We sell parts for radio-controlled models and need our own slim mini servo: a small positioning motor whose output shaft turns to a commanded angle and holds it.
It replaces a bought-in unit in frames that are already tooled. We expect to sell 200,000 a year.

1. Output on 6 V: 0.314 N m at stall and 333 degrees a second. On 4.8 V: 0.275 N m and 300 degrees a second.
2. It holds 1 kg on a 10 mm arm (0.1 N m) for as long as it is powered, and survives a full stall for a few seconds.
3. Travel is 180 degrees. If it is driven too far under its own torque, the servo must stop itself without damage.
4. Signal: pulses at 50 Hz, 0.75 to 2.25 ms for the full travel, with the middle at 1.5 ms. The receiver can supply 1 A.
5. Frame: a panel up to 3 mm thick with a 29.3 x 14.3 mm cut-out, and two M3 screws 35 mm apart with heads up to 6 mm. The servo goes in from above with its lead attached.
6. The output axis stands 8.5 mm from the middle of the cut-out, on its long centre line, square to the panel.
7. Room: 22 mm below the panel's top face, and 17 mm above it to the end of the output shaft.
8. Horns: our existing ones, with a 25-tooth spline, 5.9 mm across, and an M3 screw.
9. Lead: 180 mm, with a three-way JR plug, plus in the middle.
10. Mass: 24 g at most, with lead.
11. Use is dry, inside a model's body. No waterproofing is asked for.
12. A hobbyist must be able to reach the gears with a screwdriver.
13. Price: middle of the range. Buyers pay a little more for strength, not for luxury.

The maker moulds plastics and cuts small gears. Its smallest gear cutter is module 0.3, and it can't grind bores as small as 1 mm. Assembly is by hand.

## Design

The frame fixes more than it seems to. With 0.25 mm free on each side of the cut-out, the body is 28.8 x 13.8 mm, and the output axis stands only 5.9 mm from one end wall. The motor has to go at the other end, and the gears have to bridge the distance in a room less than 12 mm wide.

**A motor at one end, an output at the other**

I take a 12 x 10 x 15 mm brushed motor: 15,000 rpm, and 2.7 mN m at stall on 6 V and 0.9 A, which the receiver can supply. It could lie along the case, but then its first mesh turns a right angle and has to be set by hand. Upright, all axes are parallel and plain spur gears do. The can then fills most of the 19.6 mm that the body reaches below the panel's top face.

Speed limits the ratio from above. On 4.8 V the motor makes 12,000 rpm, or 72,000 degrees a second, and 72,000 / 300 = 240. Four meshes with 8-tooth pinions and 26-tooth wheels give 3.25^4 = 112:1. The output's 0.314 N m then asks 2.8 mN m of the motor before any friction, more than it has. Four meshes on two pins would also put the motor's shaft where the second pin stands. So I use five: 20/7 x 26/9 x 26/8 x 25/9 x 30/10 = 224:1, with four compound gears on two fixed pins. All are module 0.3, the finest we can cut.

Without friction the motor's stall torque becomes 2.7 mN m x 224 = 0.60 N m. The target needs 52% of that, or 88% per mesh. On 4.8 V it needs 57%.

**What each mesh asks of its material**

The first wheel runs fastest and carries least. The motor's stall puts 2.6 N on its teeth, so acetal will do: 2.6 / (1.1 x 0.3 x 0.32) = 25 MPa at the root, against a yield of about 65. Moulded acetal is also quieter at 15,000 rpm than metal. The second and third wheels are brass, which cuts quickly.

The fourth mesh is pressed hardest. Its wheel gets about 0.12 N m, or 34 N along the line of action, on a face of 1.2 mm. With an equivalent flank radius of 0.42 mm the contact pressure is about 1,600 MPa. Brass would flatten and tempered steel would pit, so this wheel and the pinion that drives it are case-hardened 16MnCr5. The other three pinions on the pins are 42CrMo4, bought tempered, so their reamed bores never see a furnace. The hardened pinion's bore moves in the quench and we can't grind it, so it has 0.04 mm of play where the others have 0.01.

The output gear and shaft are one piece of free-cutting brass. Its teeth are 3.0 mm wide, yet at stall they see about 1,150 MPa and will bed in and wear. A hardened steel shaft would last longer, but turning, hobbing and broaching it 200,000 times a year doesn't suit a middle price. Still, brass that yields at about 300 MPa starts to flatten at about 540 in such a contact. So the gear has to become harder, perhaps as a steel ring pressed on the brass shaft.

**Letting the gears drop in**

I want hand assembly without threading wheels past each other. Each wheel therefore lies above the one before, with 0.25 mm between them, and the output gear goes in last. If the fourth wheel lay on top, it would reach to 2.1 mm from the output axis, while the collar under the upper bearing has a radius of 3.4 mm. It would be trapped. The pinions' upper ends are chamfered 0.2 mm so that the next wheel finds its way in.

The upper bearing has to pass over the 5.9 mm spline, so its bore is 6 mm: an MR106 in the top cover. At stall on a 10 mm horn it carries about 50 N from the horn and 50 N from the gear. An MR63 takes the lower end. A plain bush would be cheaper, but would wear loose under that load. Only the outer rings are pressed in. The shaft slips through both inner rings, so the cover lifts off by hand.

**Three mouldings and two pins**

A cup with a lid would need a separate gear plate. I split the case in three instead. The middle case has a deck, with gears above it and motor, sensor and board below, and a cover closes each side. All three are moulded in PA6-GF30. Four 1.4 x 23 screws pass from below through everything into the top cover, with their heads sunk flush.

Both pins are pressed into the deck and borne by the top cover. Their distance can differ by about 0.1 mm between two mouldings, so the cover takes the short pin in a slot, 1.01 x 1.16 mm, along the line of centres. The slot's sides carry the driving force. It allows 0.08 mm either way, so in the worst pairs the pin leans the last 0.02. The teeth's separating force also pushes the pin to the slot's far end, which opens its meshes with the long pin's gears a little.

The tabs belong to the top cover. Their 4.2 mm holes are open to the tips by 3.1 mm slots, since closed holes would leave 0.2 mm of plastic there.

**Knowing the angle, and stopping**

A potentiometer sits directly under the output. A geared one would add its own backlash. A nylon key joins the two shafts, 0.08 mm tight across the flats, so there is no lost motion between them. The potentiometer turns 220 degrees, and the stops must come before its ends. A hardened pin points down from the output gear and meets lugs on the deck at 105 degrees either way, 15 beyond the travel. At a radius of 3.3 mm the stall torque is 95 N. Each lug cradles 0.8 mm of the pin's width over a height of 2.35 mm: 95 / (0.8 x 2.35) = about 51 MPa, where moist PA6-GF30 breaks at about 100.

**Board and lead**

The 0.8 mm board lies under the potentiometer and is soldered to its three pins, which saves three wires. It carries an analog servo amplifier, a four-transistor bridge and a trimmer for the 1.5 ms centre. Reversed at full speed, the motor would briefly draw nearly 1.8 A, and the receiver gives only 1 A. So the amplifier has to short the motor through the bridge for 20 ms first, which the modelled circuit doesn't do yet. With a rotor of an estimated 2 g and 7 mm across, the speed falls with a time constant of 7 ms. About 6% of it is left, and the reversal draws 0.9 x 1.06 = 0.95 A. The 26 AWG lead leaves the output end 2.4 mm above the bottom, through a rubber grommet that is flush with the wall. That lets the body tilt into the cut-out lead first.

**Order of work**

Press the lower bearing into the deck, glue the motor in from below and press in the pins. Drop in the four gears, then the output shaft at mid travel. Grease the teeth and put the top cover on. From below come potentiometer and key, then the board with its wires, then solder and trim. Close the bottom cover over the grommet and drive the screws. For service the same four screws free the top cover and bare the gears.

**Check against the brief**

The model doesn't yet have four changes called for here: a harder output gear, the braking before a reversal, the board's cut-out against motor heat and more room for its soldered joints.

- Torque, 0.314 and 0.275 N m: to be tested. The lower voltage is the tighter case.
- Speed: to be tested. The free speeds are 403 and 322 degrees a second before friction and voltage drop, so 4.8 V has only 7% in hand. If torque or speed falls short, the motor has to give more for its 0.9 A, since another ratio only trades one for the other.
- Holding 0.1 N m: to be tested for heat. The motor gives at most a sixth of its stall torque, so it takes at most 5.4 W / 6 = 0.9 W on average, and about 0.5 W with the gears' friction helping.
- Stall: to be tested for a few seconds once the output gear is harder, missed for longer. There is no current limit, so 5.4 W is for seconds only. A jammed horn can keep it there until the case burns a hand or catches fire, so before release the board, crowded as it is, needs a cut-out that acts on the motor's heat. Its switching point, above the heat of holding 0.1 N m, has to be found by test.
- Travel: the stops leave 210 degrees for the 180; the angle itself is to be tested with the signal. Stops, at 105 either side: to be tested, since a run into them at full speed hits harder than the 95 N of a stall. The estimated rotor brings 15 mJ, from which the peak force on pin, lugs and teeth has to be worked out first.
- Signal: to be tested on the first boards.
- Current: at stall 0.9 A against 1 A, if the motor's supplier guarantees its spread. Reversal at full speed: missed as modelled, with nearly 1.8 A; with the braking added, to be tested, since the 0.95 A after braking rests on an estimated rotor and leaves only 5% in hand. The 20 ms of braking slow each reversal a little.
- Cut-out, screws and axis: met, 28.8 x 13.8 mm in 29.3 x 14.3, with 35 and 8.5 mm as asked. Tilting in needs an estimated 29.1 mm in a 3 mm panel, to be tested. The wall at the lead end is 3.1 mm from the screw's axis, so a 6 mm head clears it by only 0.1 and a 7 mm washer fits only at the motor end, which has a scallop.
- Room: met, 19.6 of 22 mm below and 14.6 of 17 mm above.
- Horn, plug and lead: met, 25 teeth at 5.9 mm with M3, and 180 mm to a JR plug with plus in the middle.
- Mass: about 20 g against 24, but not shown yet, since the lead's cores and the board's components still have to be weighed.
- Dry use: met; nothing is sealed.
- Access to the gears: met, by four cross-head screws.
- Price: not costed; quotes for 200,000 a year are needed before release.

Weak spots remain. Play at the horn is an estimated 1.7 degrees, and the buyer has yet to say whether that will do. The short pin has less than 1 mm of seat in the deck, because the motor lies right under it, so its hold has to be tried on the first mouldings. The first mesh has about 0.06 mm of backlash, and a centre distance 0.08 mm short would take 2 x 0.08 x tan 25° = 0.07, so I must agree ±0.02 on the hole positions with the toolmaker and measure the first mouldings. The hand-soldered joints on the board are crowded, and its layout has to give them more room.

design.py (build123d, millimetres) builds the pieces and their assembly, and ends with product, the parts list, where each made piece names the folder of its shop programs. Its other words: bodies: what moves as one, the first standing still; joins: how the copies of a body hold; joints: a tree, each at 0 in the pose drawn; couples: gears, screws, belts and cables; cables: drawn only; order: each copy with the way it comes from, and how far; show: about six seconds of the product at work; yearly: how many are made in a year; spec: the ratings, loads, sizes and flows of such a product; drives: what moves each axis; tools: tool points with their payload; tolerances: datums, sizes and fits that matter, by piece. Part 1 of 2:

FILE: design.py
"""Slim metal-gear mini servo: one output axis of 180 degrees, rated 0.31 N m and 333 degrees a second on 6 V."""

import math
from collections import namedtuple

from build123d import *


# Case. z runs up from the bottom cover; the output and the lead are at +y.
width, length, height = 13.8, 28.8, 30.2
corner_r, draft, cover_side_draft = 0.8, 0.5, 1.5
lower_seam, upper_seam, seam_chamfer = 6.6, 19.6, 0.12
wall, low_wall, inside_r = 1.0, 0.9, 0.3
lip_t, lip_h, lug_h, lip_play = 0.85, 0.8, 1.2, 0.1  # lips and lugs that guide both covers on
screw_x, screw_y, post_r = 5.25, 12.75, 1.6  # corner posts round the case screws
screw_d, screw_l, screw_head_d, screw_head_h = 1.4, 23, 2.7, 1.16
screw_clear_d, screw_pilot_d, screw_pilot_depth = 1.55, 1.2, 5.6
recess_r, recess_depth, recess_floor = 1.7, 1.2, 0.7  # corner recesses for the screw heads

# Top cover
tab_w, tab_t, tab_span, tab_r, tab_edge_r = 13.2, 2.4, 39.6, 2.0, 0.2
mount_pitch, mount_d, mount_slot, scallop_r, scallop_edge_r = 35.0, 4.2, 3.1, 3.7, 0.3
gusset_x, gusset_t, gusset_l, gusset_h = 6.05, 0.8, 1.8, 2.0
shoulder_z, shoulder_r, nose_z, tail_z, tail_y = 27.8, 0.5, 27.3, 26.2, 11.0
roof_w, roof_z, roof_r, ramp_y, ramp_angle = 11.8, 29.3, 0.45, 4.0, 40
pad_w, pad_z, pad_end_y, pad_bevel, pad_r = 9.9, 28.7, -7.8, 0.8, 0.6
output_boss_d, gear_boss_d, pin_boss_d, boss_edge_r = 9.0, 7.0, 2.6, 0.2
dimple_d, dimple_depth, pip_d, blend_r = 1.3, 0.15, 0.5, 0.15
label_w, label_l, label_t, label_y = 9.2, 5.7, 0.1, -4.7
tail_wall, nose_wall, roof_t = 0.8, 1.45, 0.9
shaft_hole_d, ring_relief_d, ring_relief, shaft_float = 6.2, 8.4, 0.15, 0.1  # the cover stops the outer ring only, and the shaft floats between the inner rings

# Gear train, 224:1. The shifts of each pair add up to about what its centres ask
module, pressure_angle = 0.3, 20  # the first meshes would take 0.2 to 0.25
backlash, close_backlash = 0.02, 0.01  # each tooth is that much thinner; the fourth mesh runs closer, since the short pin's slot gives it room
acetal_backlash = 0.04  # the first wheel swells on its pinion: its teeth are thinner, and the motor pinion is cut deeper to clear their tips
Gear = namedtuple("Gear", "teeth shift addendum thin", defaults=[backlash])
motor_pinion, first_wheel = Gear(7, 0.45, 0.88, close_backlash), Gear(20, 0, 1, acetal_backlash)
first_pinion, second_wheel = Gear(9, 0.5, 0.85), Gear(26, -0.5, 1)
second_pinion, third_wheel = Gear(8, 0.45, 0.85), Gear(26, 0.1, 1)
third_pinion, fourth_wheel = Gear(9, 0.45, 0.9, close_backlash), Gear(25, 0.1, 1, close_backlash)
fourth_pinion, output_gear = Gear(10, 0.3, 1), Gear(30, 0.25, 0.9)
motor_centres, pin_centres, output_centres = 4.2, 5.25, 6.15


def tip_d(gear):
    return module * (gear.teeth + 2 * gear.addendum + 2 * gear.shift)


def root_d(gear):
    return module * (gear.teeth - 2.5 + 2 * gear.shift)


def stub_d(pinion):
    """Where a wheel sits on a pinion, the teeth are turned down to 0.6 of their height and serve as a spline."""
    return round(root_d(pinion) + 0.6 * (tip_d(pinion) - root_d(pinion)), 1)


output_y = 8.5
long_pin_y = output_y - output_centres
short_pin_y = long_pin_y - pin_centres
motor_y = short_pin_y - motor_centres

# Levels of the train: each wheel lies above the one before, so every gear drops straight into place.
# The gears float less than their gaps, so their teeth can't catch
deck_z, deck_t, deck_gap, gear_gap, end_float = 17.9, 0.8, 0.15, 0.25, 0.15
first_wheel_t, second_wheel_t, third_wheel_t, fourth_wheel_t, output_gear_t = 1.1, 0.6, 0.8, 1.2, 3.0
first_z = deck_z + deck_gap
second_z = first_z + first_wheel_t + gear_gap
third_z = second_z + second_wheel_t + gear_gap
fourth_z = third_z + third_wheel_t + gear_gap
output_gear_z = fourth_z + fourth_wheel_t + gear_gap
output_gear_top = output_gear_z + output_gear_t
post_z = output_gear_top + gear_gap  # underside of the cover's pin posts
first_pinion_l = third_z - first_z
second_pinion_l = fourth_z - second_z
third_pinion_l = post_z - end_float - third_z
fourth_pinion_l = post_z - end_float - fourth_z
spline_fit, gear_chamfer = 0.02, 0.1  # the wheels' toothed bores are that much tight on each flank
case_depth = 0.06  # of the third pinion and the fourth wheel, where steel runs on steel
mesh_chamfer = 0.2  # on the pinions' upper ends, where the next wheel slides in
motor_pinion_z, motor_pinion_l, motor_pinion_bore = 18.0, 1.4, 0.985  # pressed on the 1 mm shaft
# Pin holes, bearing seats and pilots come off core pins. Each pin is borne by the deck and by the cover.
long_pin_d, short_pin_d, pin_post_d = 1.2, 1.0, 2.8  # the thinner pin rubs less under the first and third gear
pin_play, pin_fit = 0.01, 0.01  # play in the reamed pinions and in the cover, press in the deck
long_bore, short_bore = long_pin_d + pin_play, short_pin_d + pin_play
pin_slot = 0.15  # the short pin's hole in the cover is a slot, that much longer than wide: the pins' distance scatters between the two mouldings
hard_bore = short_pin_d + 0.04  # the third pinion moves in the quench and is too small to grind inside
long_pin_z, long_pin_l, short_pin_l, pin_head_room = 17.0, 12, 10, 0.2
pin_hole_band, deck_seat_band, cover_seat_band = 0.03, 0.04, 0.05  # plus or minus, on the short pin's hole, the motor's pilot and both bearing seats

# Output shaft: 25-tooth servo spline, 5.9 across, with an M3 horn screw
spline_teeth, spline_root_d, spline_land = 25, 5.3, 0.15
spline_d, spline_l, spline_top, spline_chamfer = 5.9, 2.8, 34.2, 0.35
spline_cone_l = 0.5  # the cone at the spline's foot
chip_groove_d, chip_groove_w = 5.2, 0.5  # between teeth and cone, where the broach runs out and its chips fall free
horn_screw_d, horn_screw_pitch, horn_thread_l, horn_hole_depth, horn_sink_d = 3, 0.5, 5, 6.5, 3.4
Bearing = namedtuple("Bearing", "bore outside width")
upper_bearing, lower_bearing = Bearing(6, 10, 2.5), Bearing(3, 6, 2)  # MR106 and MR63, both open
upper_bearing_z, lower_bearing_z = 26.0, 17.0
collar_d, collar_top, waist_d = 6.8, upper_bearing_z - shaft_float, 3.7  # the second and fourth wheel run beside the waist
# The outer rings are pressed home by a mandrel on the ring itself; the shaft slips into both inner rings, so no force passes the balls.
seat_fit, journal_play, lead_in = 0.04, 0.01, 0.2
upper_journal_d, lower_journal_d = upper_bearing.bore - journal_play, lower_bearing.bore - journal_play
stop_pin_d, stop_pin_l, stop_pin_r, stop_pin_hole, stop_hole_depth = 1.2, 5, 3.3, 1.185, 2.4  # pressed home in a blind hole under the gear
stop_pin_z = output_gear_z + stop_hole_depth - stop_pin_l
travel, stop_angle = 180, 105  # the stops lie 15 degrees beyond the travel and inside the potentiometer's 220
stop_lug_x, stop_lug_t, stop_lug_gap = 5.55, 3.4, 0.3  # each lug grows out of the side wall and cradles the pin against the stall torque

# Drive key: a nylon sleeve whose two crossed sockets spring onto the flats of the output's tang and of the potentiometer's shaft.
# It grips with about 15 N, so it turns the wiper without play
pot_shaft_d, pot_flats, tang_l, flats_chamfer = 1.6, 1.2, 1.7, 0.3  # tang and shaft have the same section
key_d, key_l, key_grip, key_fit, key_funnel = 3.4, 3.4, 0.08, 0.02, 0.3  # tight across the flats, and a little on the round
key_z = lower_bearing_z - shaft_float - key_l

# Potentiometer, 5 kOhm, and its pocket. Its three pins reach down through the board
pot_w, pot_h, pot_corner_r, pot_bush_d, pot_bush_l, pot_shaft_l, pot_flat_l = 8.0, 4.0, 1.0, 4.6, 0.7, 2.6, 1.8
pot_face_z = key_z + key_l / 2 - pot_shaft_l
pot_tag_pitch, pot_tag_y, pot_tag_w, pot_tag_l = 1.5, 3.2, 0.5, 3.0
pocket_play, pot_corner_play, pilot_play = 0.15, 0.2, 0.05
rib_t, pocket_wall_z = 0.8, 10.0
lug_y = screw_y - post_r - lip_play - rib_t / 2
post_gap = 1.1  # the rear ribs stand clear of the screw posts, so that the mould has no thin fin there
pot_rib_ys = (2 * output_y - lug_y, lug_y - post_gap)

# Motor, N20 size
motor_d, motor_flats, motor_l, motor_cap_l, motor_nose_d, motor_nose_l = 12.0, 10.0, 15.0, 2.0, 4.0, 0.7
motor_shaft_d, motor_shaft_l, motor_tag_x, motor_tag_w, motor_tag_l, tag_t = 1.0, 2.5, 3.6, 1.2, 0.9, 0.3
motor_z, motor_rib_pitch = deck_z - deck_t, 3.0

# Control board: it lies in the middle case's rim, against four ribs and on the potentiometer's pins
board_w, board_front_y, board_rear_y, board_t, board_z, board_bevel = 11.5, -0.8, 13.0, 0.8, 6.3, 3.1
board_corners = [(side * x, y) for side in (1, -1) for x, y in [(board_w / 2, board_front_y), (board_w / 2, board_rear_y - board_bevel), (board_w / 2 - board_bevel, board_rear_y)][::side]]
board_ledge_x, board_play = 4.95, 0.1
board_rib_ys, board_ledge_y = (1.8, pot_rib_ys[0]), board_front_y + rib_t / 2
lug_ys = (-lug_y, board_front_y - board_play - rib_t / 2)
lead_holes = [(x, 8.6) for x in (-2.8, -0.9, 1.0)]  # signal, plus, ground
pot_holes = [(k * pot_tag_pitch, output_y + pot_tag_y) for k in (-1, 0, 1)]  # reference, wiper, ground
motor_holes = [(x, 3.0) for x in (-4.6, 2.6)]
lead_hole_d, wire_hole_d = 0.8, 0.6

# The lead leaves low, through a flush grommet, so that the servo tilts lead first into a panel cut-out of 29.3 x 14.3
core_d, wire_d, lead_z = 1.3, 0.6, 2.4
grommet_w, grommet_h, grommet_rim, grommet_flange_t, grommet_squeeze = 5.6, 2 * (lead_z - wall), 0.6, 0.8, 0.4  # the squeezed neck grips the lead
grommet_y = length / 2 - (upper_seam - lead_z) * math.tan(math.radians(draft)) - low_wall
notch_draft = 3  # of the sides of the bottom cover's notch, where the mould's halves shut on each other
tongue_draft = 1  # of the faces of the middle case's tongue; its sides follow the notch

# JR plug: three sockets at 2.54 for 0.64 square pins
plug_l, plug_w, plug_t, plug_pitch, plug_bevel, plug_nose_l, plug_nose_w = 14.0, 7.9, 2.6, 2.54, 0.5, 8.0, 7.5
plug_channel, plug_mouth, plug_mouth_l, window_x, window_l, latch_l, latch_w = 1.7, 1.1, 0.7, 3.4, 2.1, 2.4, 1.3
plug_rebate, plug_notch = 0.45, 0.4
contact_w, contact_l, contact_box_l, contact_pin, contact_t, crimp_l = 1.6, 10.5, 4.5, 0.64, 0.2, 2.5
plug_at, plug_heading, plug_dip, plug_lean = (28.3, 25.6, 6.8), -12, 12, 25
lead_run = [(1, 21, 2.4, 0), (3.5, 28, 2.4, 5), (5, 32.5, 2.3, 20), (7.5, 37, 2.2, 50), (12.5, 42.5, 2, 80), (17, 46.5, 2, 95), (22.5, 49, 2, 105),
            (28, 49.5, 2, 110), (36, 47.5, 2, 110), (43, 45, 2, 110), (48.5, 39.5, 2, 110), (51.5, 33, 2, 110), (52, 25.5, 2, 105),
            (50, 19.5, 2, 100), (44, 13.5, 2, 85), (38.5, 11.5, 2, 80), (32, 12, 2, 75), (26.5, 15, 2, 75), (23, 20, 2, 75),
            (22, 26.5, 2, 80), (23.5, 33.5, 2, 90), (28, 37.5, 2, 100), (33.5, 37.5, 2, 105), (38.5, 35, 2, 110), (42.5, 30, 2.5, 110)]
lead_hook = [(1.3, 1.7, -4.0), (1.1, 2.3, -1.2)]  # behind the plug: past its end, the cores' pitch, below its middle

UP = (Align.CENTER, Align.CENTER, Align.MIN)
DOWN = (Align.CENTER, Align.CENTER, Align.MAX)
screws = [(sx * screw_x, sy * screw_y) for sy in (1, -1) for sx in (1, -1)]


def slope(angle):
    return math.tan(math.radians(angle))


def level(z):
    return Plane.XY.offset(z)


def inset_at(z):
    """The case is widest at the upper seam and narrows by its draft."""
    return abs(z - upper_seam) * slope(draft)


def case_outline(z, inset=0.0):
    inset += inset_at(z)
    with BuildSketch(level(z)) as outline:
        RectangleRounded(width - 2 * inset, length - 2 * inset, max(corner_r - inset, 2 * inside_r))
    return outline.sketch


def corner_blocks(z, r):
    """Four blocks that reach from r inside the screws out past the corners."""
    size = 8
    with BuildSketch(level(z)) as blocks:
        with GridLocations(2 * (screw_x - r) + size, 2 * (screw_y - r) + size, 2, 2):
            RectangleRounded(size, size, r)
    return blocks.sketch


def side_ribs(z, inner_x, ys, thick, outer_x=width / 2):
    """Pairs of ribs that stand in from the side walls."""
    with BuildSketch(level(z)) as ribs:
        with Locations(*((0, y) for y in ys)), GridLocations(inner_x + outer_x, 0, 2, 1):
            Rectangle(outer_x - inner_x, thick)
    return ribs.sketch


def tooth_points(gear, top=None):
    """Radius and half angle along an involute flank: at the root, where the involute starts, half way up and at the tip."""
    alpha, pitch_r = math.radians(pressure_angle), module * gear.teeth / 2
    base_r, root_r, tip_r = pitch_r * math.cos(alpha), root_d(gear) / 2, (top or tip_d(gear)) / 2
    thick = module * (math.pi / 2 + 2 * gear.shift * math.tan(alpha)) - gear.thin

    def half_angle(r):
        at = math.acos(base_r / max(r, base_r))
        return math.degrees(thick / (2 * pitch_r) + math.tan(alpha) - alpha - math.tan(at) + at)

    start_r = max(base_r, root_r) if base_r > root_r + 0.02 else root_r
    return [(r, half_angle(r)) for r in (root_r, start_r, (start_r + tip_r) / 2, tip_r)]


def polar(r, angle):
    return (r * math.cos(math.radians(angle)), r * math.sin(math.radians(angle)))


def gear_outline(gear, z=0.0, round_root=False):
    """Involute teeth, the first one on +x. A round root is one arc from flank to flank."""
    root, start, middle, tip = tooth_points(gear)
    pitch, foot = 360 / gear.teeth, start if round_root else root
    with BuildSketch(level(z)) as outline:
        with BuildLine():
            for k in range(gear.teeth):
                for side in (-1, 1):
                    at = [polar(r, k * pitch + side * half) for r, half in (foot, start, middle, tip)]
                    if start != foot:
                        Line(at[0], at[1])
                    ThreePointArc(*at[1:])
                ThreePointArc(*(polar(tip[0], k * pitch + side * tip[1]) for side in (-1, 0, 1)))
                ThreePointArc(*(polar(r, k * pitch + a) for r, a in (foot, (root[0], pitch / 2), (foot[0], pitch - foot[1]))))
        make_face()
    return outline.sketch


def toothed_bore(pinion):
    """Corners of the bore that is pressed on a pinion's stub teeth: tight on the flanks, clear at root and tip."""
    root, start, middle, tip = tooth_points(pinion._replace(thin=pinion.thin + 2 * spline_fit), top=stub_d(pinion))
    flank = [(root[0] + 0.04, root[1]), middle, (tip[0] + 0.02, tip[1])]
    return [polar(r, 360 * k / pinion.teeth + side * half) for k in range(pinion.teeth) for side in (-1, 1) for r, half in flank[::-side]]


def spline_corners():
    """Serrations with a land at root and tip, as the tool cuts them: its tips lie just clear of the shaft."""
    pitch, land = 360 / spline_teeth, math.degrees(spline_land / spline_d)
    tooth = [(spline_root_d / 2, land - pitch / 2), (spline_d / 2 + 0.01, -land), (spline_d / 2 + 0.01, land), (spline_root_d / 2, pitch / 2 - land)]
    return [polar(r, k * pitch + angle) for k in range(spline_teeth) for r, angle in tooth]


def cover_shell():
    """The top cover's body, with shoulders that fall to both ends."""
    rise = shoulder_z - upper_seam
    side_in = rise * slope(cover_side_draft)
    with BuildPart() as shell:
        with BuildSketch(Plane.YZ):
            Polygon((-length / 2, upper_seam), (length / 2, upper_seam), (length / 2 - inset_at(tail_z), tail_z), (tail_y, shoulder_z),
                    (pad_end_y - pad_bevel - 0.1, shoulder_z), (-length / 2 + inset_at(nose_z), nose_z), align=None)
        extrude(amount=width, both=True)
        with BuildSketch(Plane.XZ):
            Polygon((-width / 2, upper_seam), (width / 2, upper_seam), (width / 2 - 2 * side_in, shoulder_z + rise), (-width / 2 + 2 * side_in, shoulder_z + rise), align=None)
        extrude(amount=length, both=True, mode=Mode.INTERSECT)
        fillet([e for e in shell.edges() if e.bounding_box().size.Z > rise / 2], corner_r)
        fillet([e for e in shell.edges() if e.bounding_box().min.Z > tail_z - 0.1 and (abs(e.center().X) > 1 or abs(e.center().Y) > screw_y)], shoulder_r)
    return shell.part


def cover_roof():
    """The high roof over the upper bearing, with its ramp."""
    foot_z = tail_z - 1
    foot_y, end_y = ramp_y - (roof_z - foot_z) / slope(ramp_angle), length / 2 - inset_at(foot_z)
    with BuildPart() as roof:
        with BuildSketch(level(foot_z)):
            RectangleRounded(roof_w, 2 * end_y, roof_r + 0.15)
        extrude(amount=roof_z - foot_z, taper=draft)
        with BuildSketch(Plane.YZ):
            Polygon((foot_y, foot_z), (length, foot_z), (length, roof_z), (ramp_y, roof_z), align=None)
        extrude(amount=width, both=True, mode=Mode.INTERSECT)
        fillet([e for e in roof.edges() if e.bounding_box().max.Z > roof_z - 0.1 and e.bounding_box().size.Y > 0.3 or e.bounding_box().min.Z > roof_z - 0.1 and e.center().Y > output_y], roof_r)
    return roof.part


def cover_pad():
    """The raised pad that carries the label."""
    foot_y = pad_end_y - pad_bevel
    with BuildPart() as pad:
        with BuildSketch(Plane.YZ):
            Polygon((foot_y, nose_z), (ramp_y, nose_z), (ramp_y, pad_z), (pad_end_y, pad_z), (foot_y, shoulder_z), align=None)
        extrude(amount=pad_w / 2, both=True)
        fillet([e for e in pad.edges() if e.center().Y < pad_end_y - 0.1 and e.bounding_box().size.Z > 0.1], pad_r / 2)
        fillet([e for e in pad.edges() if e.bounding_box().min.Z > pad_z - 0.01 and e.center().Y < 0], boss_edge_r)
    return pad.part


def round_boss(d, top, edge_r):
    with BuildPart() as boss:
        with BuildSketch(level(shoulder_z)):
            Circle(d / 2)
        extrude(amount=top - shoulder_z, taper=draft)
        fillet(boss.edges().group_by(Axis.Z)[-1], edge_r)
    return boss.part


def cover_tabs():
    """Both mounting tabs with their slotted holes."""
    with BuildPart() as tabs:
        with BuildSketch(level(upper_seam)):
            RectangleRounded(tab_w, tab_span, tab_r)
        extrude(amount=tab_t, taper=draft)
        with BuildSketch(level(upper_seam)):
            with GridLocations(0, mount_pitch, 1, 2):
                Circle(mount_d / 2)
            with GridLocations(0, tab_span, 1, 2):
                Rectangle(mount_slot, tab_span - mount_pitch)
        extrude(amount=tab_t, mode=Mode.SUBTRACT)
        fillet(tabs.edges().group_by(Axis.Z)[-1], tab_edge_r)
    return tabs.part


def cover_room():
    """The gear room under the top cover"""
    half_w, nose_y, tail_in_y = width / 2 - wall, nose_wall - length / 2, length / 2 - tail_wall
    ceiling_z, seat_ring_d = shoulder_z - wall, upper_bearing.outside + 2 * roof_t
    side_in = (ceiling_z - upper_seam) * slope(cover_side_draft)
    with BuildPart() as room:
        with BuildSketch(Plane.YZ):
            Polygon((nose_y, upper_seam), (tail_in_y, upper_seam), (tail_in_y - inset_at(upper_bearing_z), upper_bearing_z), (output_y, upper_bearing_z),
                    (output_y - 0.1, ceiling_z), (pad_end_y, ceiling_z), (nose_y + inset_at(nose_z - wall), nose_z - wall), align=None)
        extrude(amount=width, both=True)
        with BuildSketch(Plane.XZ):
            Polygon((-half_w, upper_seam), (half_w, upper_seam), (half_w - side_in, ceiling_z), (-half_w + side_in, ceiling_z), align=None)
        extrude(amount=length, both=True, mode=Mode.INTERSECT)
        fillet([e for e in room.edges() if e.bounding_box().min.Z > nose_z - wall - 0.1 and e.center().Y < ramp_y and (abs(e.center().X) > 1 or e.center().Y < pad_end_y - 1)], inside_r)
        with BuildSketch(level(ceiling_z)):
            with Locations((0, (pad_end_y + 0.5 + ramp_y + 1) / 2)):
                RectangleRounded(pad_w - 2 * wall, ramp_y + 0.5 - pad_end_y, pad_r)
        extrude(amount=pad_z - shoulder_z, taper=draft)
        fillet(room.edges().group_by(Axis.Z)[-1], inside_r)
        extrude(corner_blocks(ceiling_z, post_r + 0.02), amount=upper_seam - ceiling_z, taper=draft, mode=Mode.SUBTRACT)
        with Locations((0, output_y, upper_bearing_z)):
            Cylinder(seat_ring_d / 2, pad_z - upper_bearing_z, align=UP, mode=Mode.SUBTRACT)
        with Locations((0, long_pin_y, post_z), (0, short_pin_y, post_z)):
            Cylinder(pin_post_d / 2, pad_z - post_z, align=UP, mode=Mode.SUBTRACT)
    return room.part


def make_top_cover():
    tab_top, wall_y, seat_r = upper_seam + tab_t, length / 2 - corner_r, (upper_bearing.outside - seat_fit) / 2
    with BuildPart() as cover:
        add([cover_shell(), cover_roof(), cover_pad()])
        with Locations((0, output_y)):
            add(round_boss(output_boss_d, height, boss_edge_r))
        with Locations((0, long_pin_y)):
            add([round_boss(gear_boss_d, roof_z, boss_edge_r / 2), round_boss(pin_boss_d, height, boss_edge_r)])
        feet = cover.edges().filter_by(GeomType.CIRCLE).filter_by_position(Axis.Z, roof_z - 0.01, roof_z + 0.01)
        fillet([e for e in feet if min(abs(2 * e.radius - d) for d in (output_boss_d, pin_boss_d)) < 0.1], blend_r)
        with BuildSketch(level(height)):
            with Locations((0, long_pin_y)):
                Circle(dimple_d / 2)
                Circle(pip_d / 2, mode=Mode.SUBTRACT)
        extrude(amount=-dimple_depth, mode=Mode.SUBTRACT)
        with BuildSketch(level(roof_z)):  # the scallop clears the mounting screw's washer
            with Locations((0, -mount_pitch / 2)):
                Circle(scallop_r)
        extrude(amount=tab_top - roof_z, taper=draft, mode=Mode.SUBTRACT)
        rim = cover.edges(Select.LAST).filter_by(lambda e: e.bounding_box().max.Z > tab_top + 0.1 and e.bounding_box().size.X + e.bounding_box().size.Y > 0.02)
        fillet(rim, scallop_edge_r)
        add(cover_tabs())
        for x in (gusset_x, -gusset_x):
            with BuildSketch(Plane.YZ.offset(x)):
                Polygon((wall_y, tab_top), (length / 2 + gusset_l, tab_top), (wall_y, tab_top + gusset_h * (1 + corner_r / gusset_l)), align=None)
                mirror(about=Plane.YZ)
            extrude(amount=gusset_t / 2, both=True)
        roots = cover.edges().filter_by_position(Axis.Z, tab_top - 0.01, tab_top + 0.01).filter_by(lambda e: abs(e.center().Y) < length / 2 and abs(e.center().X) < gusset_x - gusset_t)
        fillet(roots, blend_r)
        add(cover_room(), mode=Mode.SUBTRACT)
        with Locations((0, output_y, upper_bearing_z)):  # bearing seat with its lead-in
            Cylinder(seat_r, 2 * upper_bearing.width, mode=Mode.SUBTRACT)
            Cone(seat_r + lead_in, seat_r, 2 * lead_in, arc_size=300, rotation=(0, 0, 120), align=(None, None, Align.MIN), mode=Mode.SUBTRACT)
            Cylinder(ring_relief_d / 2, upper_bearing.width + ring_relief, align=UP, mode=Mode.SUBTRACT)
            Cylinder(shaft_hole_d / 2, height, align=UP, mode=Mode.SUBTRACT)
        with Locations(Location((0, long_pin_y, post_z), (180, 0, 0))):
            CounterSinkHole(long_bore / 2, long_pin_d / 2 + lead_in, long_pin_z + long_pin_l + pin_head_room - post_z, 60)
        with BuildSketch(level(post_z)):  # the slot lies along the line of centres; its sides take the teeth's driving force
            with Locations((0, short_pin_y)):
                SlotCenterToCenter(pin_slot, short_bore, rotation=90)
        extrude(amount=motor_z + short_pin_l + pin_head_room - post_z, mode=Mode.SUBTRACT)
        with BuildSketch(level(post_z)):  # its lead-in
            with Locations((0, short_pin_y)):
                SlotCenterToCenter(pin_slot, short_bore + 2 * lead_in, rotation=90)
        extrude(amount=lead_in / slope(30), taper=30, mode=Mode.SUBTRACT)
        with Locations(*(Location((x, y, upper_seam), (180, 0, 0)) for x, y in screws)):
            CounterSinkHole(screw_pilot_d / 2, screw_clear_d / 2, screw_pilot_depth, 60)
    return cover.part


def make_label():
    with BuildPart() as label:
        with BuildSketch():
            RectangleRounded(label_w, label_l, pad_r / 2)
        extrude(amount=label_t)
    return label.part


def case_room():
    """The room under the deck for motor, potentiometer and board, with its walls and ribs"""
    pot_wall_y, motor_wall_y = output_y - pot_w / 2 - pocket_play - rib_t / 2, motor_y + motor_d / 2 + pocket_play + rib_t / 2
    pad_foot_z = lower_bearing_z - deck_t
    with BuildPart() as room:
        extrude(case_outline(lower_seam, low_wall), amount=motor_z - lower_seam, taper=draft)
        fillet(room.edges().group_by(Axis.Z)[-1], inside_r)
        extrude(corner_blocks(motor_z, post_r), amount=lower_seam - motor_z, taper=draft, mode=Mode.SUBTRACT)
        with BuildSketch(level(lower_seam)):  # the rear posts are eased for the potentiometer's corners
            with Locations((0, output_y)):
                RectangleRounded(pot_w, pot_w, pot_corner_r)
            offset(amount=pot_corner_play + (pot_face_z - lower_seam) * slope(draft))
        extrude(amount=pot_face_z + pot_corner_play - lower_seam, taper=draft)
        with BuildSketch(level(motor_z)):
            with Locations((0, pot_wall_y), (0, motor_wall_y)):
                Rectangle(width, rib_t + 0.06)
        extrude(amount=pocket_wall_z - motor_z, taper=draft, mode=Mode.SUBTRACT)
        motor_rib_ys = (motor_y - motor_rib_pitch / 2, motor_y + motor_rib_pitch / 2)
        extrude(side_ribs(motor_z, (motor_flats + pocket_play) / 2, motor_rib_ys, rib_t + 0.15), amount=pocket_wall_z - motor_z, taper=draft, mode=Mode.SUBTRACT)
        extrude(side_ribs(motor_z, pot_w / 2 + pilot_play, pot_rib_ys, rib_t + 0.3), amount=pocket_wall_z - motor_z, taper=draft, mode=Mode.SUBTRACT)
        with Locations((0, pot_wall_y, pad_foot_z)):  # pad under the lower bearing and the long pin
            Box(pot_w + 0.4, length, deck_z - pad_foot_z, align=(Align.CENTER, Align.MIN, Align.MIN), mode=Mode.SUBTRACT)
            Box(pin_post_d, pot_wall_y - long_pin_y + pin_post_d / 2, deck_z - pad_foot_z, align=(Align.CENTER, Align.MAX, Align.MIN), mode=Mode.SUBTRACT)
        with BuildSketch(level(pad_foot_z)):  # collar round the drive key; the potentiometer seats on its end
            with Locations((0, output_y)):
                Circle(pot_bush_d / 2 + low_wall)
        extrude(amount=pot_face_z - pad_foot_z, taper=draft, mode=Mode.SUBTRACT)
    return room.part


def lead_notch(reach, top_z=lower_seam, play=0.0):
    """The notch from the floor to the rim of the bottom cover, as wide as the grommet at the lead's level"""
    floor_x, top_x = (grommet_w / 2 - play + (z - lead_z) * slope(notch_draft) for z in (wall, top_z))
    with BuildPart() as notch:
        with BuildSketch(Plane.XZ.offset(-screw_y)):
            Polygon((-floor_x, wall), (floor_x, wall), (top_x, top_z), (-top_x, top_z), align=None)
        extrude(amount=-reach)
    return notch.part


def cover_guides():
    """The lugs that locate the bottom cover, and the tongue that shuts its notch and squeezes the grommet"""
    tongue_z = lower_seam + seam_chamfer
    with BuildPart() as guides:
        extrude(side_ribs(lower_seam, board_ledge_x + 0.01, lug_ys, rib_t, width / 2 - inset_at(lower_seam) - low_wall - lip_play), amount=-lug_h)
        chamfer(guides.edges().group_by(Axis.Z)[0], lead_in)
        with BuildPart():
            with BuildSketch(level(tongue_z)):
                with Locations((0, length / 2 - inset_at(tongue_z) - low_wall / 2)):
                    Rectangle(width, low_wall)
            extrude(amount=lead_z + grommet_h / 2 - tongue_z, taper=tongue_draft)
            add(lead_notch(2 * wall, tongue_z, lip_play), mode=Mode.INTERSECT)
        chamfer(guides.edges().group_by(Axis.Z)[0].filter_by(Axis.Y), lead_in)
    return guides.part


def stop_lugs():
    """The end stops, beside the second and fourth wheel"""
    lug_top, pin_foot = output_gear_z - gear_gap, stop_pin_z - gear_gap
    at_stop = Location((0, output_y), 90 - stop_angle)
    with BuildPart() as lugs:
        with BuildSketch(level(deck_z)):
            with Locations(at_stop), Locations((lower_bearing.outside / 2 + lip_play, 0)):
                Rectangle(width / 2, stop_lug_t, align=(Align.MIN, Align.MAX))
            Rectangle(2 * stop_lug_x, length, mode=Mode.INTERSECT)
            with Locations((0, long_pin_y)):
                Circle(tip_d(fourth_wheel) / 2 + stop_lug_gap, mode=Mode.SUBTRACT)
        extrude(amount=lug_top - deck_z, taper=draft)
        with Locations(at_stop), Locations((stop_pin_r, 0, pin_foot)):
            Cylinder(stop_pin_d / 2, stop_pin_l, align=UP, mode=Mode.SUBTRACT)
        mirror(about=Plane.YZ)
    return lugs.part


def make_middle_case():
    lower_seat_top = lower_bearing_z + lower_bearing.width
    with BuildPart() as case:
        extrude(case_outline(upper_seam), amount=lower_seam - upper_seam, taper=draft)
        chamfer(case.edges().group_by(Axis.Z)[0] + case.edges().group_by(Axis.Z)[-1], seam_chamfer)
        add(case_room(), mode=Mode.SUBTRACT)
        with BuildSketch(level(upper_seam)):  # lips that enter the top cover
            Rectangle(width - 2 * (wall + lip_play), 2 * (screw_y - post_r - 2 * lip_play))
        extrude(amount=lip_h)
        chamfer(case.edges().group_by(Axis.Z)[-1], lead_in)
        with BuildSketch(level(deck_z)):  # sunk gear deck
            Rectangle(width - 2 * (wall + lip_play + lip_t), length - 2 * wall)
            add(corner_blocks(0, post_r), mode=Mode.SUBTRACT)
        extrude(amount=upper_seam + lip_h - deck_z, mode=Mode.SUBTRACT)
        # Ribs that carry the lugs, webs that join the front pair to the screw posts, and ribs that the board stops on
        for ys, tip_z in ((lug_ys, lower_seam), ([post_r - screw_y], lower_seam), (board_rib_ys, board_z + board_t)):
            extrude(side_ribs(motor_z, board_ledge_x - 0.09, ys, rib_t + 0.2, width / 2 - low_wall / 2), amount=tip_z - motor_z, taper=draft)
        add(cover_guides())
        with BuildSketch(level(motor_z)):  # the motor's way in, past the ribs
            with Locations((0, motor_y)):
                Circle((motor_d + pocket_play) / 2)
                Rectangle(motor_flats + pocket_play, 2 * motor_d, mode=Mode.INTERSECT)
        extrude(amount=-motor_l, mode=Mode.SUBTRACT)
        with Locations((0, output_y, deck_z)):  # lower bearing seat
            Cylinder(lower_bearing.outside / 2 + rib_t, lower_seat_top - deck_z, align=UP)
        for y, z in ((long_pin_y, second_z), (short_pin_y, first_z)):  # thrust bosses
            with Locations((0, y, deck_z)):
                Cylinder(pin_post_d / 2, z - deck_z, align=UP)
        with Locations((0, output_y, lower_seat_top)):
            CounterSinkHole((lower_bearing.outside - seat_fit) / 2, lower_bearing.outside / 2 + lead_in, lower_bearing.width, 60)
        with BuildSketch(level(pot_face_z)):  # the potentiometer's bush centres it
            with Locations((0, output_y)):
                Circle((pot_bush_d + pilot_play) / 2)
        extrude(amount=lower_bearing_z - pot_face_z, taper=draft, mode=Mode.SUBTRACT)
        add(stop_lugs())
        with Locations((0, long_pin_y, second_z)):
            CounterSinkHole((long_pin_d - pin_fit) / 2, long_pin_d / 2 + 0.1, second_z - long_pin_z, 60)
        with Locations((0, short_pin_y, first_z)):
            CounterSinkHole((short_pin_d - pin_fit) / 2, short_pin_d / 2 + 0.1, first_z - motor_z, 90)
        with Locations(Location((0, motor_y, motor_z), (180, 0, 0))):  # the motor's nose centres it
            CounterSinkHole((motor_nose_d + pilot_play) / 2, motor_nose_d / 2 + lead_in, deck_t, 60)
        middle_z = (lower_seam + upper_seam) / 2
        for reach in (upper_seam - middle_z, lower_seam - middle_z):  # screw holes, cored from both ends
            with BuildSketch(level(middle_z + reach)):
                with Locations(*screws):
                    Circle(screw_clear_d / 2 + 0.03)
            extrude(amount=-reach, taper=draft, mode=Mode.SUBTRACT)
    return case.part


def make_bottom_cover():
    step_z, keeper_y = recess_depth + recess_floor, grommet_y - grommet_flange_t - (rib_t + 0.1) / 2
    with BuildPart() as cover:
        extrude(case_outline(lower_seam), amount=-lower_seam, taper=draft)
        fillet(cover.edges().group_by(Axis.Z)[0], boss_edge_r)
        with BuildPart(mode=Mode.SUBTRACT) as room:
            extrude(case_outline(lower_seam, low_wall), amount=wall - lower_seam, taper=draft)
            fillet(room.edges().group_by(Axis.Z)[0], inside_r)
            extrude(corner_blocks(wall, post_r), amount=lower_seam - wall, taper=draft, mode=Mode.SUBTRACT)
            extrude(corner_blocks(wall, recess_r + recess_floor), amount=step_z - wall, mode=Mode.SUBTRACT)
            for x, y in ((board_ledge_x - 0.05, board_ledge_y), (grommet_w / 2, keeper_y)):  # ledges under the board; the rear pair also keeps the grommet's flange
                extrude(side_ribs(wall, x, [y], rib_t + 0.1), amount=board_z - board_play - wall, taper=draft, mode=Mode.SUBTRACT)
            with Locations((0, motor_y, wall)):  # pad behind the motor's rear bearing
                Cylinder(motor_nose_d / 2, motor_z - motor_l - motor_nose_l - pocket_play - wall, align=UP, mode=Mode.SUBTRACT)
        add(lead_notch(2 * wall), mode=Mode.SUBTRACT)
        extrude(corner_blocks(0, recess_r), amount=recess_depth, mode=Mode.SUBTRACT)
        with BuildSketch(level(lower_seam)):
            with Locations(*screws):
                Circle(screw_clear_d / 2 + 0.02)
        extrude(amount=recess_depth - lower_seam, taper=draft, mode=Mode.SUBTRACT)
    return cover.part


def make_output_shaft():
    """Built about its own axis, with z as in the servo."""
    shoulder, seat_top, tip_z = lower_bearing_z + lower_bearing.width, upper_bearing_z + upper_bearing.width, lower_bearing_z - tang_l
    tang_r, stub_r, seat_r = pot_shaft_d / 2, lower_journal_d / 2, upper_journal_d / 2
    groove_z = spline_top - spline_l - chip_groove_w
    with BuildPart() as shaft:
        with BuildSketch(Plane.XZ):
            Polygon((0, tip_z), (tang_r - flats_chamfer, tip_z), (tang_r, tip_z + flats_chamfer), (tang_r, lower_bearing_z),
                    (stub_r - lead_in, lower_bearing_z), (stub_r, lower_bearing_z + lead_in), (stub_r, shoulder), (waist_d / 2, shoulder),
                    (waist_d / 2, output_gear_top), (collar_d / 2, output_gear_top), (collar_d / 2, collar_top), (seat_r, collar_top), (seat_r, seat_top),
                    (spline_d / 2, seat_top + lead_in), (spline_d / 2, groove_z - spline_cone_l), (chip_groove_d / 2, groove_z),
                    (chip_groove_d / 2, spline_top - spline_l), (spline_d / 2, spline_top - spline_l), (spline_d / 2, spline_top - spline_chamfer),
                    (spline_d / 2 - spline_chamfer, spline_top), (0, spline_top), align=None)
        revolve(axis=Axis.Z)
        extrude(gear_outline(output_gear, output_gear_z), amount=output_gear_t)
        with BuildSketch(level(spline_top)):
            Circle(spline_d)
            Polygon(*spline_corners(), align=None, mode=Mode.SUBTRACT)
        extrude(amount=-spline_l, mode=Mode.SUBTRACT)
        with Locations((0, 0, spline_top)):
            CounterSinkHole(horn_screw_d / 2, horn_sink_d / 2, horn_thread_l, 90)
            Hole((horn_screw_d - horn_screw_pitch) / 2, horn_hole_depth)
        with Locations((0, 0, tip_z)), GridLocations(0, pot_flats + 1, 1, 2):  # the tang's flats
            Box(pot_shaft_d, 1, tang_l, align=UP, mode=Mode.SUBTRACT)
        with Locations((0, stop_pin_r, output_gear_z)):
            Cylinder(stop_pin_hole / 2, stop_hole_depth, align=UP, mode=Mode.SUBTRACT)
    return shaft.part


def key_socket():
    """A round with two flats, and the funnel at its mouth."""
    round_side, flat_side = ([(0, 0), (x + key_funnel, 0), (x, key_funnel), (x, key_l / 2), (0, key_l / 2)] for x in ((pot_shaft_d - key_fit) / 2, (pot_flats - key_grip) / 2))
    with BuildPart() as socket:
        with BuildSketch(Plane.XZ):
            Polygon(*round_side, align=None)
        revolve(axis=Axis.Z)
        with BuildSketch(Plane.XZ):
            Polygon(*flat_side, align=None)
            mirror(about=Plane.YZ)
        extrude(amount=key_d, both=True, mode=Mode.INTERSECT)
    return socket.part


def make_drive_key():
    """Each shaft's tip stops on the ledges of the other socket."""
    with BuildPart() as key:
        Cylinder(key_d / 2, key_l, align=UP)
        with Locations(Location(), Location((0, 0, key_l), (180, 0, 90))):
            add(key_socket(), mode=Mode.SUBTRACT)
    return key.part


def make_motor_pinion():
    with BuildPart() as pinion:
        extrude(gear_outline(motor_pinion), amount=motor_pinion_l)
        add(tip_chamfer(motor_pinion, motor_pinion_l), mode=Mode.SUBTRACT)
        Hole(motor_pinion_bore / 2)
    return pinion.part


def tip_chamfer(gear, top):
    """The ring that is turned off a pinion's upper end."""
    outer_r, inner_r = tip_d(gear) / 2 + mesh_chamfer, tip_d(gear) / 2 - mesh_chamfer
    with BuildPart() as ring:
        with BuildSketch(Plane.XZ):
            Polygon((inner_r, top), (outer_r, top - 2 * mesh_chamfer), (outer_r, top), align=None)
        revolve(axis=Axis.Z)
    return ring.part


def steel_pinion(gear, overall, stub_l, bore):
    """The stub for its wheel is at the lower end."""
    with BuildPart() as pinion:
        extrude(gear_outline(gear), amount=overall)
        with BuildSketch():
            Circle(tip_d(gear))
            Circle(stub_d(gear) / 2, mode=Mode.SUBTRACT)
        extrude(amount=stub_l, mode=Mode.SUBTRACT)
        add(tip_chamfer(gear, overall), mode=Mode.SUBTRACT)
        Hole(bore / 2)
    return pinion.part


def wheel_on(gear, thick, pinion, round_root=False):
    with BuildPart() as wheel:
        extrude(gear_outline(gear, round_root=round_root), amount=thick)
        with BuildSketch():
            Polygon(*toothed_bore(pinion), align=None)
        extrude(amount=thick, mode=Mode.SUBTRACT)
    return wheel.part


def make_first_wheel():
    """Acetal, with fully round roots: they see about 25 MPa when the motor stalls."""
    return wheel_on(first_wheel, first_wheel_t, first_pinion, round_root=True)


def make_first_pinion():
    return steel_pinion(first_pinion, first_pinion_l, first_wheel_t, short_bore)


def make_second_wheel():
    return wheel_on(second_wheel, second_wheel_t, second_pinion)


def make_second_pinion():
    return steel_pinion(second_pinion, second_pinion_l, second_wheel_t, long_bore)


def make_third_wheel():
    return wheel_on(third_wheel, third_wheel_t, third_pinion)


def make_third_pinion():
    return steel_pinion(third_pinion, third_pinion_l, third_wheel_t, hard_bore)


def make_fourth_wheel():
    return wheel_on(fourth_wheel, fourth_wheel_t, fourth_pinion)


def make_fourth_pinion():
    return steel_pinion(fourth_pinion, fourth_pinion_l, fourth_wheel_t, long_bore)


def dowel(d, overall):
    with BuildPart() as pin:
        Cylinder(d / 2, overall, align=UP)
        chamfer(pin.edges().filter_by(GeomType.CIRCLE), d / 10)
    return pin.part


def make_long_pin():
    return dowel(long_pin_d, long_pin_l)


def make_short_pin():
    return dowel(short_pin_d, short_pin_l)


def make_stop_pin():
    return dowel(stop_pin_d, stop_pin_l)


def bearing_ring(bearing, outer):
    """Balls and cage are drawn as one with the outer ring, a little below its faces"""
    ring = (bearing.outside - bearing.bore) / 8
    with BuildPart() as part:
        with BuildSketch(Plane.XZ):
            with Locations((bearing.outside / 2 - ring if outer else bearing.bore / 2, 0)):
                Rectangle(ring, bearing.width, align=Align.MIN)
            chamfer(vertices().group_by(Axis.X)[-1 if outer else 0], 0.1)
            if outer:
                with Locations((bearing.bore / 2 + ring + 0.03, 0.15)):
                    Rectangle(2 * ring, bearing.width - 0.3, align=Align.MIN)
        revolve(axis=Axis.Z)
    return part.part


def make_upper_outer_ring():
    return bearing_ring(upper_bearing, True)


def make_upper_inner_ring():
    return bearing_ring(upper_bearing, False)


def make_lower_outer_ring():
    return bearing_ring(lower_bearing, True)


def make_lower_inner_ring():
    return bearing_ring(lower_bearing, False)


def make_motor_can():
    """The front face lies on z = 0."""
    with BuildPart() as can:
        with BuildSketch():
            Circle(motor_d / 2)
            Rectangle(motor_flats, motor_d, mode=Mode.INTERSECT)
        extrude(amount=-motor_l)
        fillet(can.edges().group_by(Axis.Z)[-1], 0.4)
        with Locations((0, 0, motor_nose_l)):
            Cylinder(motor_nose_d / 2, motor_l + 2 * motor_nose_l, align=DOWN)
            Hole(motor_shaft_d / 2 + 0.02, motor_l)
        with Locations((0, 0, -motor_l)), GridLocations(2 * motor_tag_x, 0, 2, 1):
            Box(motor_tag_w, tag_t, motor_tag_l, align=DOWN)
        with Locations((0, 0, motor_cap_l - motor_l)):  # seam of the brush cap
            Torus(motor_d / 2, 0.15, mode=Mode.SUBTRACT)
    return can.part


def make_motor_shaft():
    with BuildPart() as shaft:
        with Locations((0, 0, motor_shaft_l)):
            Cylinder(motor_shaft_d / 2, motor_shaft_l + motor_l - 1, align=DOWN)
        chamfer(shaft.edges().group_by(Axis.Z)[-1], 0.1)
    return shaft.part


def make_pot_body():
    """The mounting face lies on z = 0."""
    with BuildPart() as body:
        with BuildSketch():
            RectangleRounded(pot_w, pot_w, pot_corner_r)
        extrude(amount=-pot_h)
        Cylinder(pot_bush_d / 2, pot_bush_l, align=UP)
        chamfer(body.edges().group_by(Axis.Z)[-1], lead_in)
        with Locations((0, 0, pot_bush_l)):
            Cylinder(pot_shaft_d / 2 + 0.02, pot_h, align=DOWN, mode=Mode.SUBTRACT)
        with Locations((0, pot_tag_y, -pot_h)), GridLocations(pot_tag_pitch, 0, 3, 1):
            Box(pot_tag_w, tag_t, pot_tag_l, align=DOWN)
        chamfer(body.edges().group_by(Axis.Z)[0], tag_t / 3)
    return body.part


def make_pot_shaft():
    with BuildPart() as shaft:
        with Locations((0, 0, pot_shaft_l)):
            Cylinder(pot_shaft_d / 2, pot_shaft_l + pot_h - 1, align=DOWN)
            chamfer(shaft.edges().group_by(Axis.Z)[-1], flats_chamfer)
            with GridLocations(pot_flats + 1, 0, 2, 1):
                Box(1, pot_shaft_d, pot_flat_l, align=DOWN, mode=Mode.SUBTRACT)
    return shaft.part


def make_control_board():
    with BuildPart() as board:
        with BuildSketch():
            Polygon(*board_corners, align=None)
        extrude(amount=board_t)
        with Locations(*lead_holes, *pot_holes):
            Hole(lead_hole_d / 2)
        with Locations(*motor_holes):
            Hole(wire_hole_d / 2)
    return board.part


def make_grommet():
    """The lead runs along z, and +y is down. The neck, from z = 0 to the wall's thickness, fills the notch; the flange lies inside the wall."""
    ear_h = lead_z + grommet_h / 2 + grommet_rim - recess_depth - recess_floor
    with BuildPart() as grommet:
        with BuildSketch():
            RectangleRounded(grommet_w, grommet_h + grommet_squeeze, inside_r)
        extrude(amount=low_wall)
        with BuildSketch():  # its ears stand on the floors of the screw recesses
            RectangleRounded(grommet_w, grommet_h - lip_play, inside_r)
            with Locations((0, -grommet_h / 2 - grommet_rim)):
                RectangleRounded(grommet_w + 2 * grommet_rim, ear_h, inside_r, align=(Align.CENTER, Align.MIN))
        extrude(amount=-grommet_flange_t)
        with BuildSketch():
            SlotOverall(3 * core_d, core_d)
        extrude(amount=low_wall, both=True, mode=Mode.SUBTRACT)
    return grommet.part


def make_plug_housing():
    """The mouths lie on x = 0, the latch windows look to +z."""
    with BuildPart() as plug:
        with BuildSketch(Plane.YZ):
            Rectangle(plug_nose_w, plug_t)
            chamfer(vertices().group_by(Axis.Y)[0], plug_bevel)
        extrude(amount=plug_nose_l)
        with BuildSketch(Plane.YZ.offset(plug_nose_l)):
            Rectangle(plug_w, plug_t)
            chamfer(vertices().group_by(Axis.Y)[0], plug_bevel / 2)
        extrude(amount=plug_l - plug_nose_l)
        for y in (-plug_pitch, 0, plug_pitch):
            with BuildSketch(Plane.YZ.offset(plug_mouth_l)):
                with Locations((y, 0)):
                    Rectangle(plug_channel, plug_channel)
            extrude(amount=plug_l, mode=Mode.SUBTRACT)
            with BuildSketch(Plane.YZ):
                with Locations((y, 0)):
                    Rectangle(plug_channel, plug_channel)
            extrude(amount=plug_mouth_l, taper=math.degrees(math.atan((plug_channel - plug_mouth) / 2 / plug_mouth_l)), mode=Mode.SUBTRACT)
            with Locations((0, y, 0)):  # each mouth is open to the back
                Box(plug_mouth_l, plug_channel, plug_t, align=(Align.MIN, Align.CENTER, Align.MAX), mode=Mode.SUBTRACT)
            with BuildSketch():  # window, and the slits that free the latch behind it
                with Locations((window_x, y)):
                    Rectangle(window_l + latch_l, plug_channel, align=(Align.MIN, Align.CENTER))
                with Locations((window_x + window_l, y)):
                    Rectangle(latch_l, latch_w, align=(Align.MIN, Align.CENTER), mode=Mode.SUBTRACT)
            extrude(amount=plug_t, mode=Mode.SUBTRACT)
            with Locations((window_x + window_l, y, plug_channel / 2)):  # the latch's barb
                Box(plug_bevel, latch_w, 2 * contact_t, align=(Align.MIN, Align.CENTER, Align.MAX))
        with Locations((window_x, 0, plug_t / 2)), GridLocations(0, plug_nose_w, 1, 2):  # both edges are rebated beside the latches
            Box(plug_nose_l - window_x, plug_nose_w - 2 * plug_pitch - plug_channel, plug_rebate, align=(Align.MIN, Align.CENTER, Align.MAX), mode=Mode.SUBTRACT)
        with Locations((plug_nose_l, 0, 0)), GridLocations(0, plug_nose_w, 1, 2):  # and notched before the grip
            Box(plug_notch, plug_notch, plug_t, align=(Align.MAX, Align.CENTER, Align.CENTER), mode=Mode.SUBTRACT)
    return plug.part


def make_plug_contact():
    """Socket box, locking step and crimp barrel; the mouth lies on x = 0."""
    with BuildPart() as contact:
        with BuildSketch(Plane.YZ):
            Rectangle(contact_w, contact_w)
            Rectangle(contact_pin, contact_pin, mode=Mode.SUBTRACT)
        extrude(amount=contact_box_l)
        with Locations((contact_box_l, 0, contact_w / 2)):
            Box(window_l / 2, contact_w - contact_t, contact_t, align=(Align.MAX, Align.CENTER, Align.MIN))
        with Locations((contact_box_l, 0, -contact_w / 2)):
            Box(contact_l - contact_box_l, contact_w - 2 * contact_t, contact_t, align=(Align.MIN, Align.CENTER, Align.MIN))
        with BuildSketch(Plane.YZ.offset(contact_l)):
            Circle(contact_w / 2 - 0.02)
            Circle(contact_w / 2 - contact_t - 0.02, mode=Mode.SUBTRACT)
        extrude(amount=-crimp_l)
    return contact.part


def make_case_screw():
    with BuildPart() as screw:
        with BuildSketch(Plane.XZ):
            Polygon((0, -screw_l), (0.15, -screw_l), (screw_d / 2, 0.8 * screw_d - screw_l), (screw_d / 2, 0), (screw_head_d / 2, 0),
                    (screw_head_d / 2, screw_head_h), (0, screw_head_h), align=None)
        revolve(axis=Axis.Z)
        fillet(screw.edges().group_by(Axis.Z)[-1], screw_head_h / 2)
        with BuildSketch(level(screw_head_h)):  # cross recess
            Rectangle(1.5, 0.35)
            Rectangle(0.35, 1.5)
        extrude(amount=-0.7, mode=Mode.SUBTRACT)
    return screw.part


def meshing_turn(driver, follower, follower_turn):
    """How far the driver, which lies toward -y, stands turned so that its teeth fall into the follower's gaps."""
    phase = (-90 - follower_turn) * follower.teeth / 360
    return (90 - (0.5 - phase) * 360 / driver.teeth) % (360 / driver.teeth)


fourth_turn = meshing_turn(fourth_pinion, output_gear, 0)
third_turn = meshing_turn(third_pinion, fourth_wheel, fourth_turn)
second_turn = meshing_turn(second_pinion, third_wheel, third_turn + 180) + 180
first_turn = meshing_turn(first_pinion, second_wheel, second_turn)
motor_turn = meshing_turn(motor_pinion, first_wheel, first_turn)
plug_place = Location(plug_at, (0, 0, plug_heading)) * Rotation(0, plug_dip, 0) * Rotation(90 - plug_lean, 0, 0)


def cable(d, finish, points, first, last):
    """A wire through points, each heading from the point before to the point after."""
    points = [Vector(p) for p in points]
    ways = [Vector(first), *((b - a).normalized() + (c - b).normalized() for a, b, c in zip(points, points[1:], points[2:])), Vector(last)]
    return {"d": d, "finish": finish, "through": [["case", [round(v, 2) for v in p], [round(v, 3) for v in w.normalized()]] for p, w in zip(points, ways)]}

def lead_core(side, finish):
    """One core from its hole in the board, through the grommet and round the loop to its contact."""
    hole, bend_r = lead_holes[side + 1], board_z - lead_z
    points = [(*hole, board_z), ((hole[0] + side * core_d) / 2, hole[1] + bend_r * (1 - math.sqrt(0.5)), board_z - bend_r * math.sqrt(0.5)),
              (side * core_d, hole[1] + bend_r, lead_z), (side * core_d, length / 2, lead_z), (side * core_d, length / 2 + 2, lead_z)]
    spots = [Vector(p[:3]) for p in lead_run]
    for k, (spot, (*_, roll)) in enumerate(zip(spots, lead_run)):
        right = (spots[min(k + 1, len(spots) - 1)] - spots[max(k - 1, 0)]).cross(Vector(0, 0, 1)).normalized()
        across, up = polar(side * core_d, roll)
        points.append(spot + right * across + Vector(0, 0, up))
    in_plug = [(plug_l + x, side * pitch, z) for x, pitch, z in lead_hook] + [(x, side * plug_pitch, 0) for x in (plug_l - 0.3, plug_mouth_l + contact_l - crimp_l)]
    points += [(plug_place * Location(p)).position for p in in_plug]
    return cable(core_d, finish, points, (0, 0, -1), points[-1] - points[-2])


def motor_wire(k, finish):
    """From the motor's tag along the floor, past the ledge and up into the board."""
    (x, y), run_z = motor_holes[k], motor_z - motor_l - motor_tag_l / 2 - 0.1
    tag_x, bend_r = math.copysign(motor_tag_x, x), y - board_ledge_y - rib_t
    points = [(tag_x, at, run_z) for at in (motor_y + tag_t / 2, board_front_y - rib_t, y - bend_r)] + [(x, y, run_z + bend_r), (x, y, board_z)]
    return cable(wire_d, finish, points, (0, 1, 0), (0, 0, 1))


if __name__ == "__main__":
    screw, contact = make_case_screw(), make_plug_contact()
    assembly = Compound(children=[
        Location() * make_middle_case(),  # Middle case-1
        Location() * make_top_cover(),  # Top cover-1
        Location() * make_bottom_cover(),  # Bottom cover-1
        Location((0, label_y, pad_z)) * make_label(),  # Label-1
        Location((0, output_y, 0)) * make_output_shaft(),  # Output shaft-1
        Location((0, output_y + stop_pin_r, stop_pin_z)) * make_stop_pin(),  # Stop pin-1
        Location((0, output_y, upper_bearing_z)) * make_upper_outer_ring(),  # Upper bearing outer ring-1
        Location((0, output_y, upper_bearing_z)) * make_upper_inner_ring(),  # Upper bearing inner ring-1
        Location((0, output_y, lower_bearing_z)) * make_lower_outer_ring(),  # Lower bearing outer ring-1
        Location((0, output_y, lower_bearing_z)) * make_lower_inner_ring(),  # Lower bearing inner ring-1
        Location((0, long_pin_y, long_pin_z)) * make_long_pin(),  # Long gear pin-1
        Location((0, short_pin_y, motor_z)) * make_short_pin(),  # Short gear pin-1
        Location((0, long_pin_y, fourth_z), (0, 0, fourth_turn)) * make_fourth_wheel(),  # Fourth wheel-1
        Location((0, long_pin_y, fourth_z), (0, 0, fourth_turn)) * make_fourth_pinion(),  # Fourth pinion-1
        Location((0, short_pin_y, third_z), (0, 0, third_turn)) * make_third_wheel(),  # Third wheel-1
        Location((0, short_pin_y, third_z), (0, 0, third_turn)) * make_third_pinion(),  # Third pinion-1
        Location((0, long_pin_y, second_z), (0, 0, second_turn)) * make_second_wheel(),  # Second wheel-1
        Location((0, long_pin_y, second_z), (0, 0, second_turn)) * make_second_pinion(),  # Second pinion-1
        Location((0, short_pin_y, first_z), (0, 0, first_turn)) * make_first_wheel(),  # First wheel-1
        Location((0, short_pin_y, first_z), (0, 0, first_turn)) * make_first_pinion(),  # First pinion-1
        Location((0, motor_y, motor_pinion_z), (0, 0, motor_turn)) * make_motor_pinion(),  # Motor pinion-1
        Location((0, motor_y, motor_z)) * make_motor_can(),  # Motor can-1
        Location((0, motor_y, motor_z)) * make_motor_shaft(),  # Motor shaft-1
        Location((0, output_y, pot_face_z)) * make_pot_body(),  # Potentiometer body-1
        Location((0, output_y, pot_face_z)) * make_pot_shaft(),  # Potentiometer shaft-1
        Location((0, output_y, key_z)) * make_drive_key(),  # Drive key-1
        Location((0, 0, board_z)) * make_control_board(),  # Control board-1
        Location((0, grommet_y, lead_z), (-90, 0, 0)) * make_grommet(),  # Grommet-1
        *[Location((x, y, recess_depth), (180, 0, 0)) * screw for x, y in screws],  # Case screw
        plug_place * make_plug_housing(),  # Plug housing-1
        *[plug_place * Location((plug_mouth_l, k * plug_pitch, 0)) * contact for k in (-1, 0, 1)],  # Plug contact
    ])

case_plastic = {"material": "PA6-GF30", "finish": "#2b2b2d plastic"}
brass = {"material": "brass C360", "finish": "brass"}
gear_steel = {"material": "alloy steel 42CrMo4", "finish": "steel"}  # cut from bar that is sold tempered to 30 HRC
hard_steel = {"material": "case-hardening steel 16MnCr5", "finish": "steel"}
upper_ring = {"bought": "ball bearing MR106, 6 x 10 x 2.5", "material": "bearing steel", "finish": "ground steel"}
lower_ring = {"bought": "ball bearing MR63, 3 x 6 x 2", "material": "bearing steel", "finish": "ground steel"}
motor = {"bought": "brushed DC motor N20, 12 x 10 x 15, 6 V, 15000 rpm, stall 2.7 mN m at 0.9 A, sparks suppressed by a ring varistor", "material": "steel", "finish": "nickel"}
pot = {"bought": "servo potentiometer 8 mm, 5k linear, 220 deg, flatted shaft 1.6, board pins"}
lead = {"bought": "servo lead 180 mm, 3 x 26 AWG, with JR plug"}
top_down, bottom_up = {"from": [0, 0, 1]}, {"from": [0, 0, -1]}


def spin(name, on, y):
    return {"name": name, "type": "hinge", "on": on, "moves": name, "at": [0, y, upper_seam], "axis": [0, 0, 1]}


def mesh(follows, drive, pinion, wheel, between):
    return {"follows": follows, "drive": drive, "ratio": -wheel.teeth / pinion.teeth, "between": between}


def gear_seat(y, z, band):
    """A moulded hole that sets a gear's centre."""
    return {"at": [0, y, z], "size": [-band, band]}


product = {
    "name": "Slim metal-gear mini servo",
    "yearly": 200000,
    "pieces": {
        "Middle case": {"folder": "middle_case", **case_plastic},
        "Top cover": {"folder": "top_cover", **case_plastic},
        "Bottom cover": {"folder": "bottom_cover", **case_plastic},
        "Label": {"folder": "label", "material": "PET", "finish": "#0a0a0a plastic"},
        "Output shaft": {"folder": "output_shaft", **brass},
        "Fourth wheel": {"folder": "fourth_wheel", **hard_steel},
        "Fourth pinion": {"folder": "fourth_pinion", **gear_steel},
        "Third wheel": {"folder": "third_wheel", **brass},
        "Third pinion": {"folder": "third_pinion", **hard_steel},
        "Second wheel": {"folder": "second_wheel", **brass},
        "Second pinion": {"folder": "second_pinion", **gear_steel},
        "First wheel": {"folder": "first_wheel", "material": "acetal (POM)", "finish": "white plastic"},
        "First pinion": {"folder": "first_pinion", **gear_steel},
        "Motor pinion": {"folder": "motor_pinion", **brass},
        "Drive key": {"folder": "drive_key", "material": "PA6", "finish": "white plastic"},
        "Control board": {"folder": "control_board", "material": "FR4", "finish": "green plastic"},
        "Grommet": {"folder": "grommet", "material": "rubber NBR", "finish": "black rubber"},
        "Stop pin": {"bought": "hardened and ground needle roller 1.2 x 5", "material": "bearing steel", "finish": "ground steel", "grams": 0.04},
        "Long gear pin": {"bought": "hardened and ground needle roller 1.2 x 12", "material": "bearing steel", "finish": "ground steel", "grams": 0.11},
        "Short gear pin": {"bought": "hardened and ground needle roller 1 x 10", "material": "bearing steel", "finish": "ground steel", "grams": 0.06},
        "Upper bearing outer ring": {**upper_ring, "grams": 0.37},
        "Upper bearing inner ring": {**upper_ring, "grams": 0.19},
        "Lower bearing outer ring": {**lower_ring, "grams": 0.14},
        "Lower bearing inner ring": {**lower_ring, "grams": 0.06},
        "Motor can": {**motor, "grams": 5.9},
        "Motor shaft": {**motor, "grams": 0.1},
        "Potentiometer body": {**pot, "material": "PBT", "finish": "black plastic", "grams": 0.6},
        "Potentiometer shaft": {**pot, "material": "brass", "finish": "brass", "grams": 0.1},
        "Case screw": {"bought": "TAPPING 1.4x23"},
        "Plug housing": {**lead, "material": "PA6", "finish": "#1c1c1e plastic", "grams": 0.2},
        "Plug contact": {**lead, "material": "phosphor bronze", "finish": "gold", "grams": 0.06},
    },
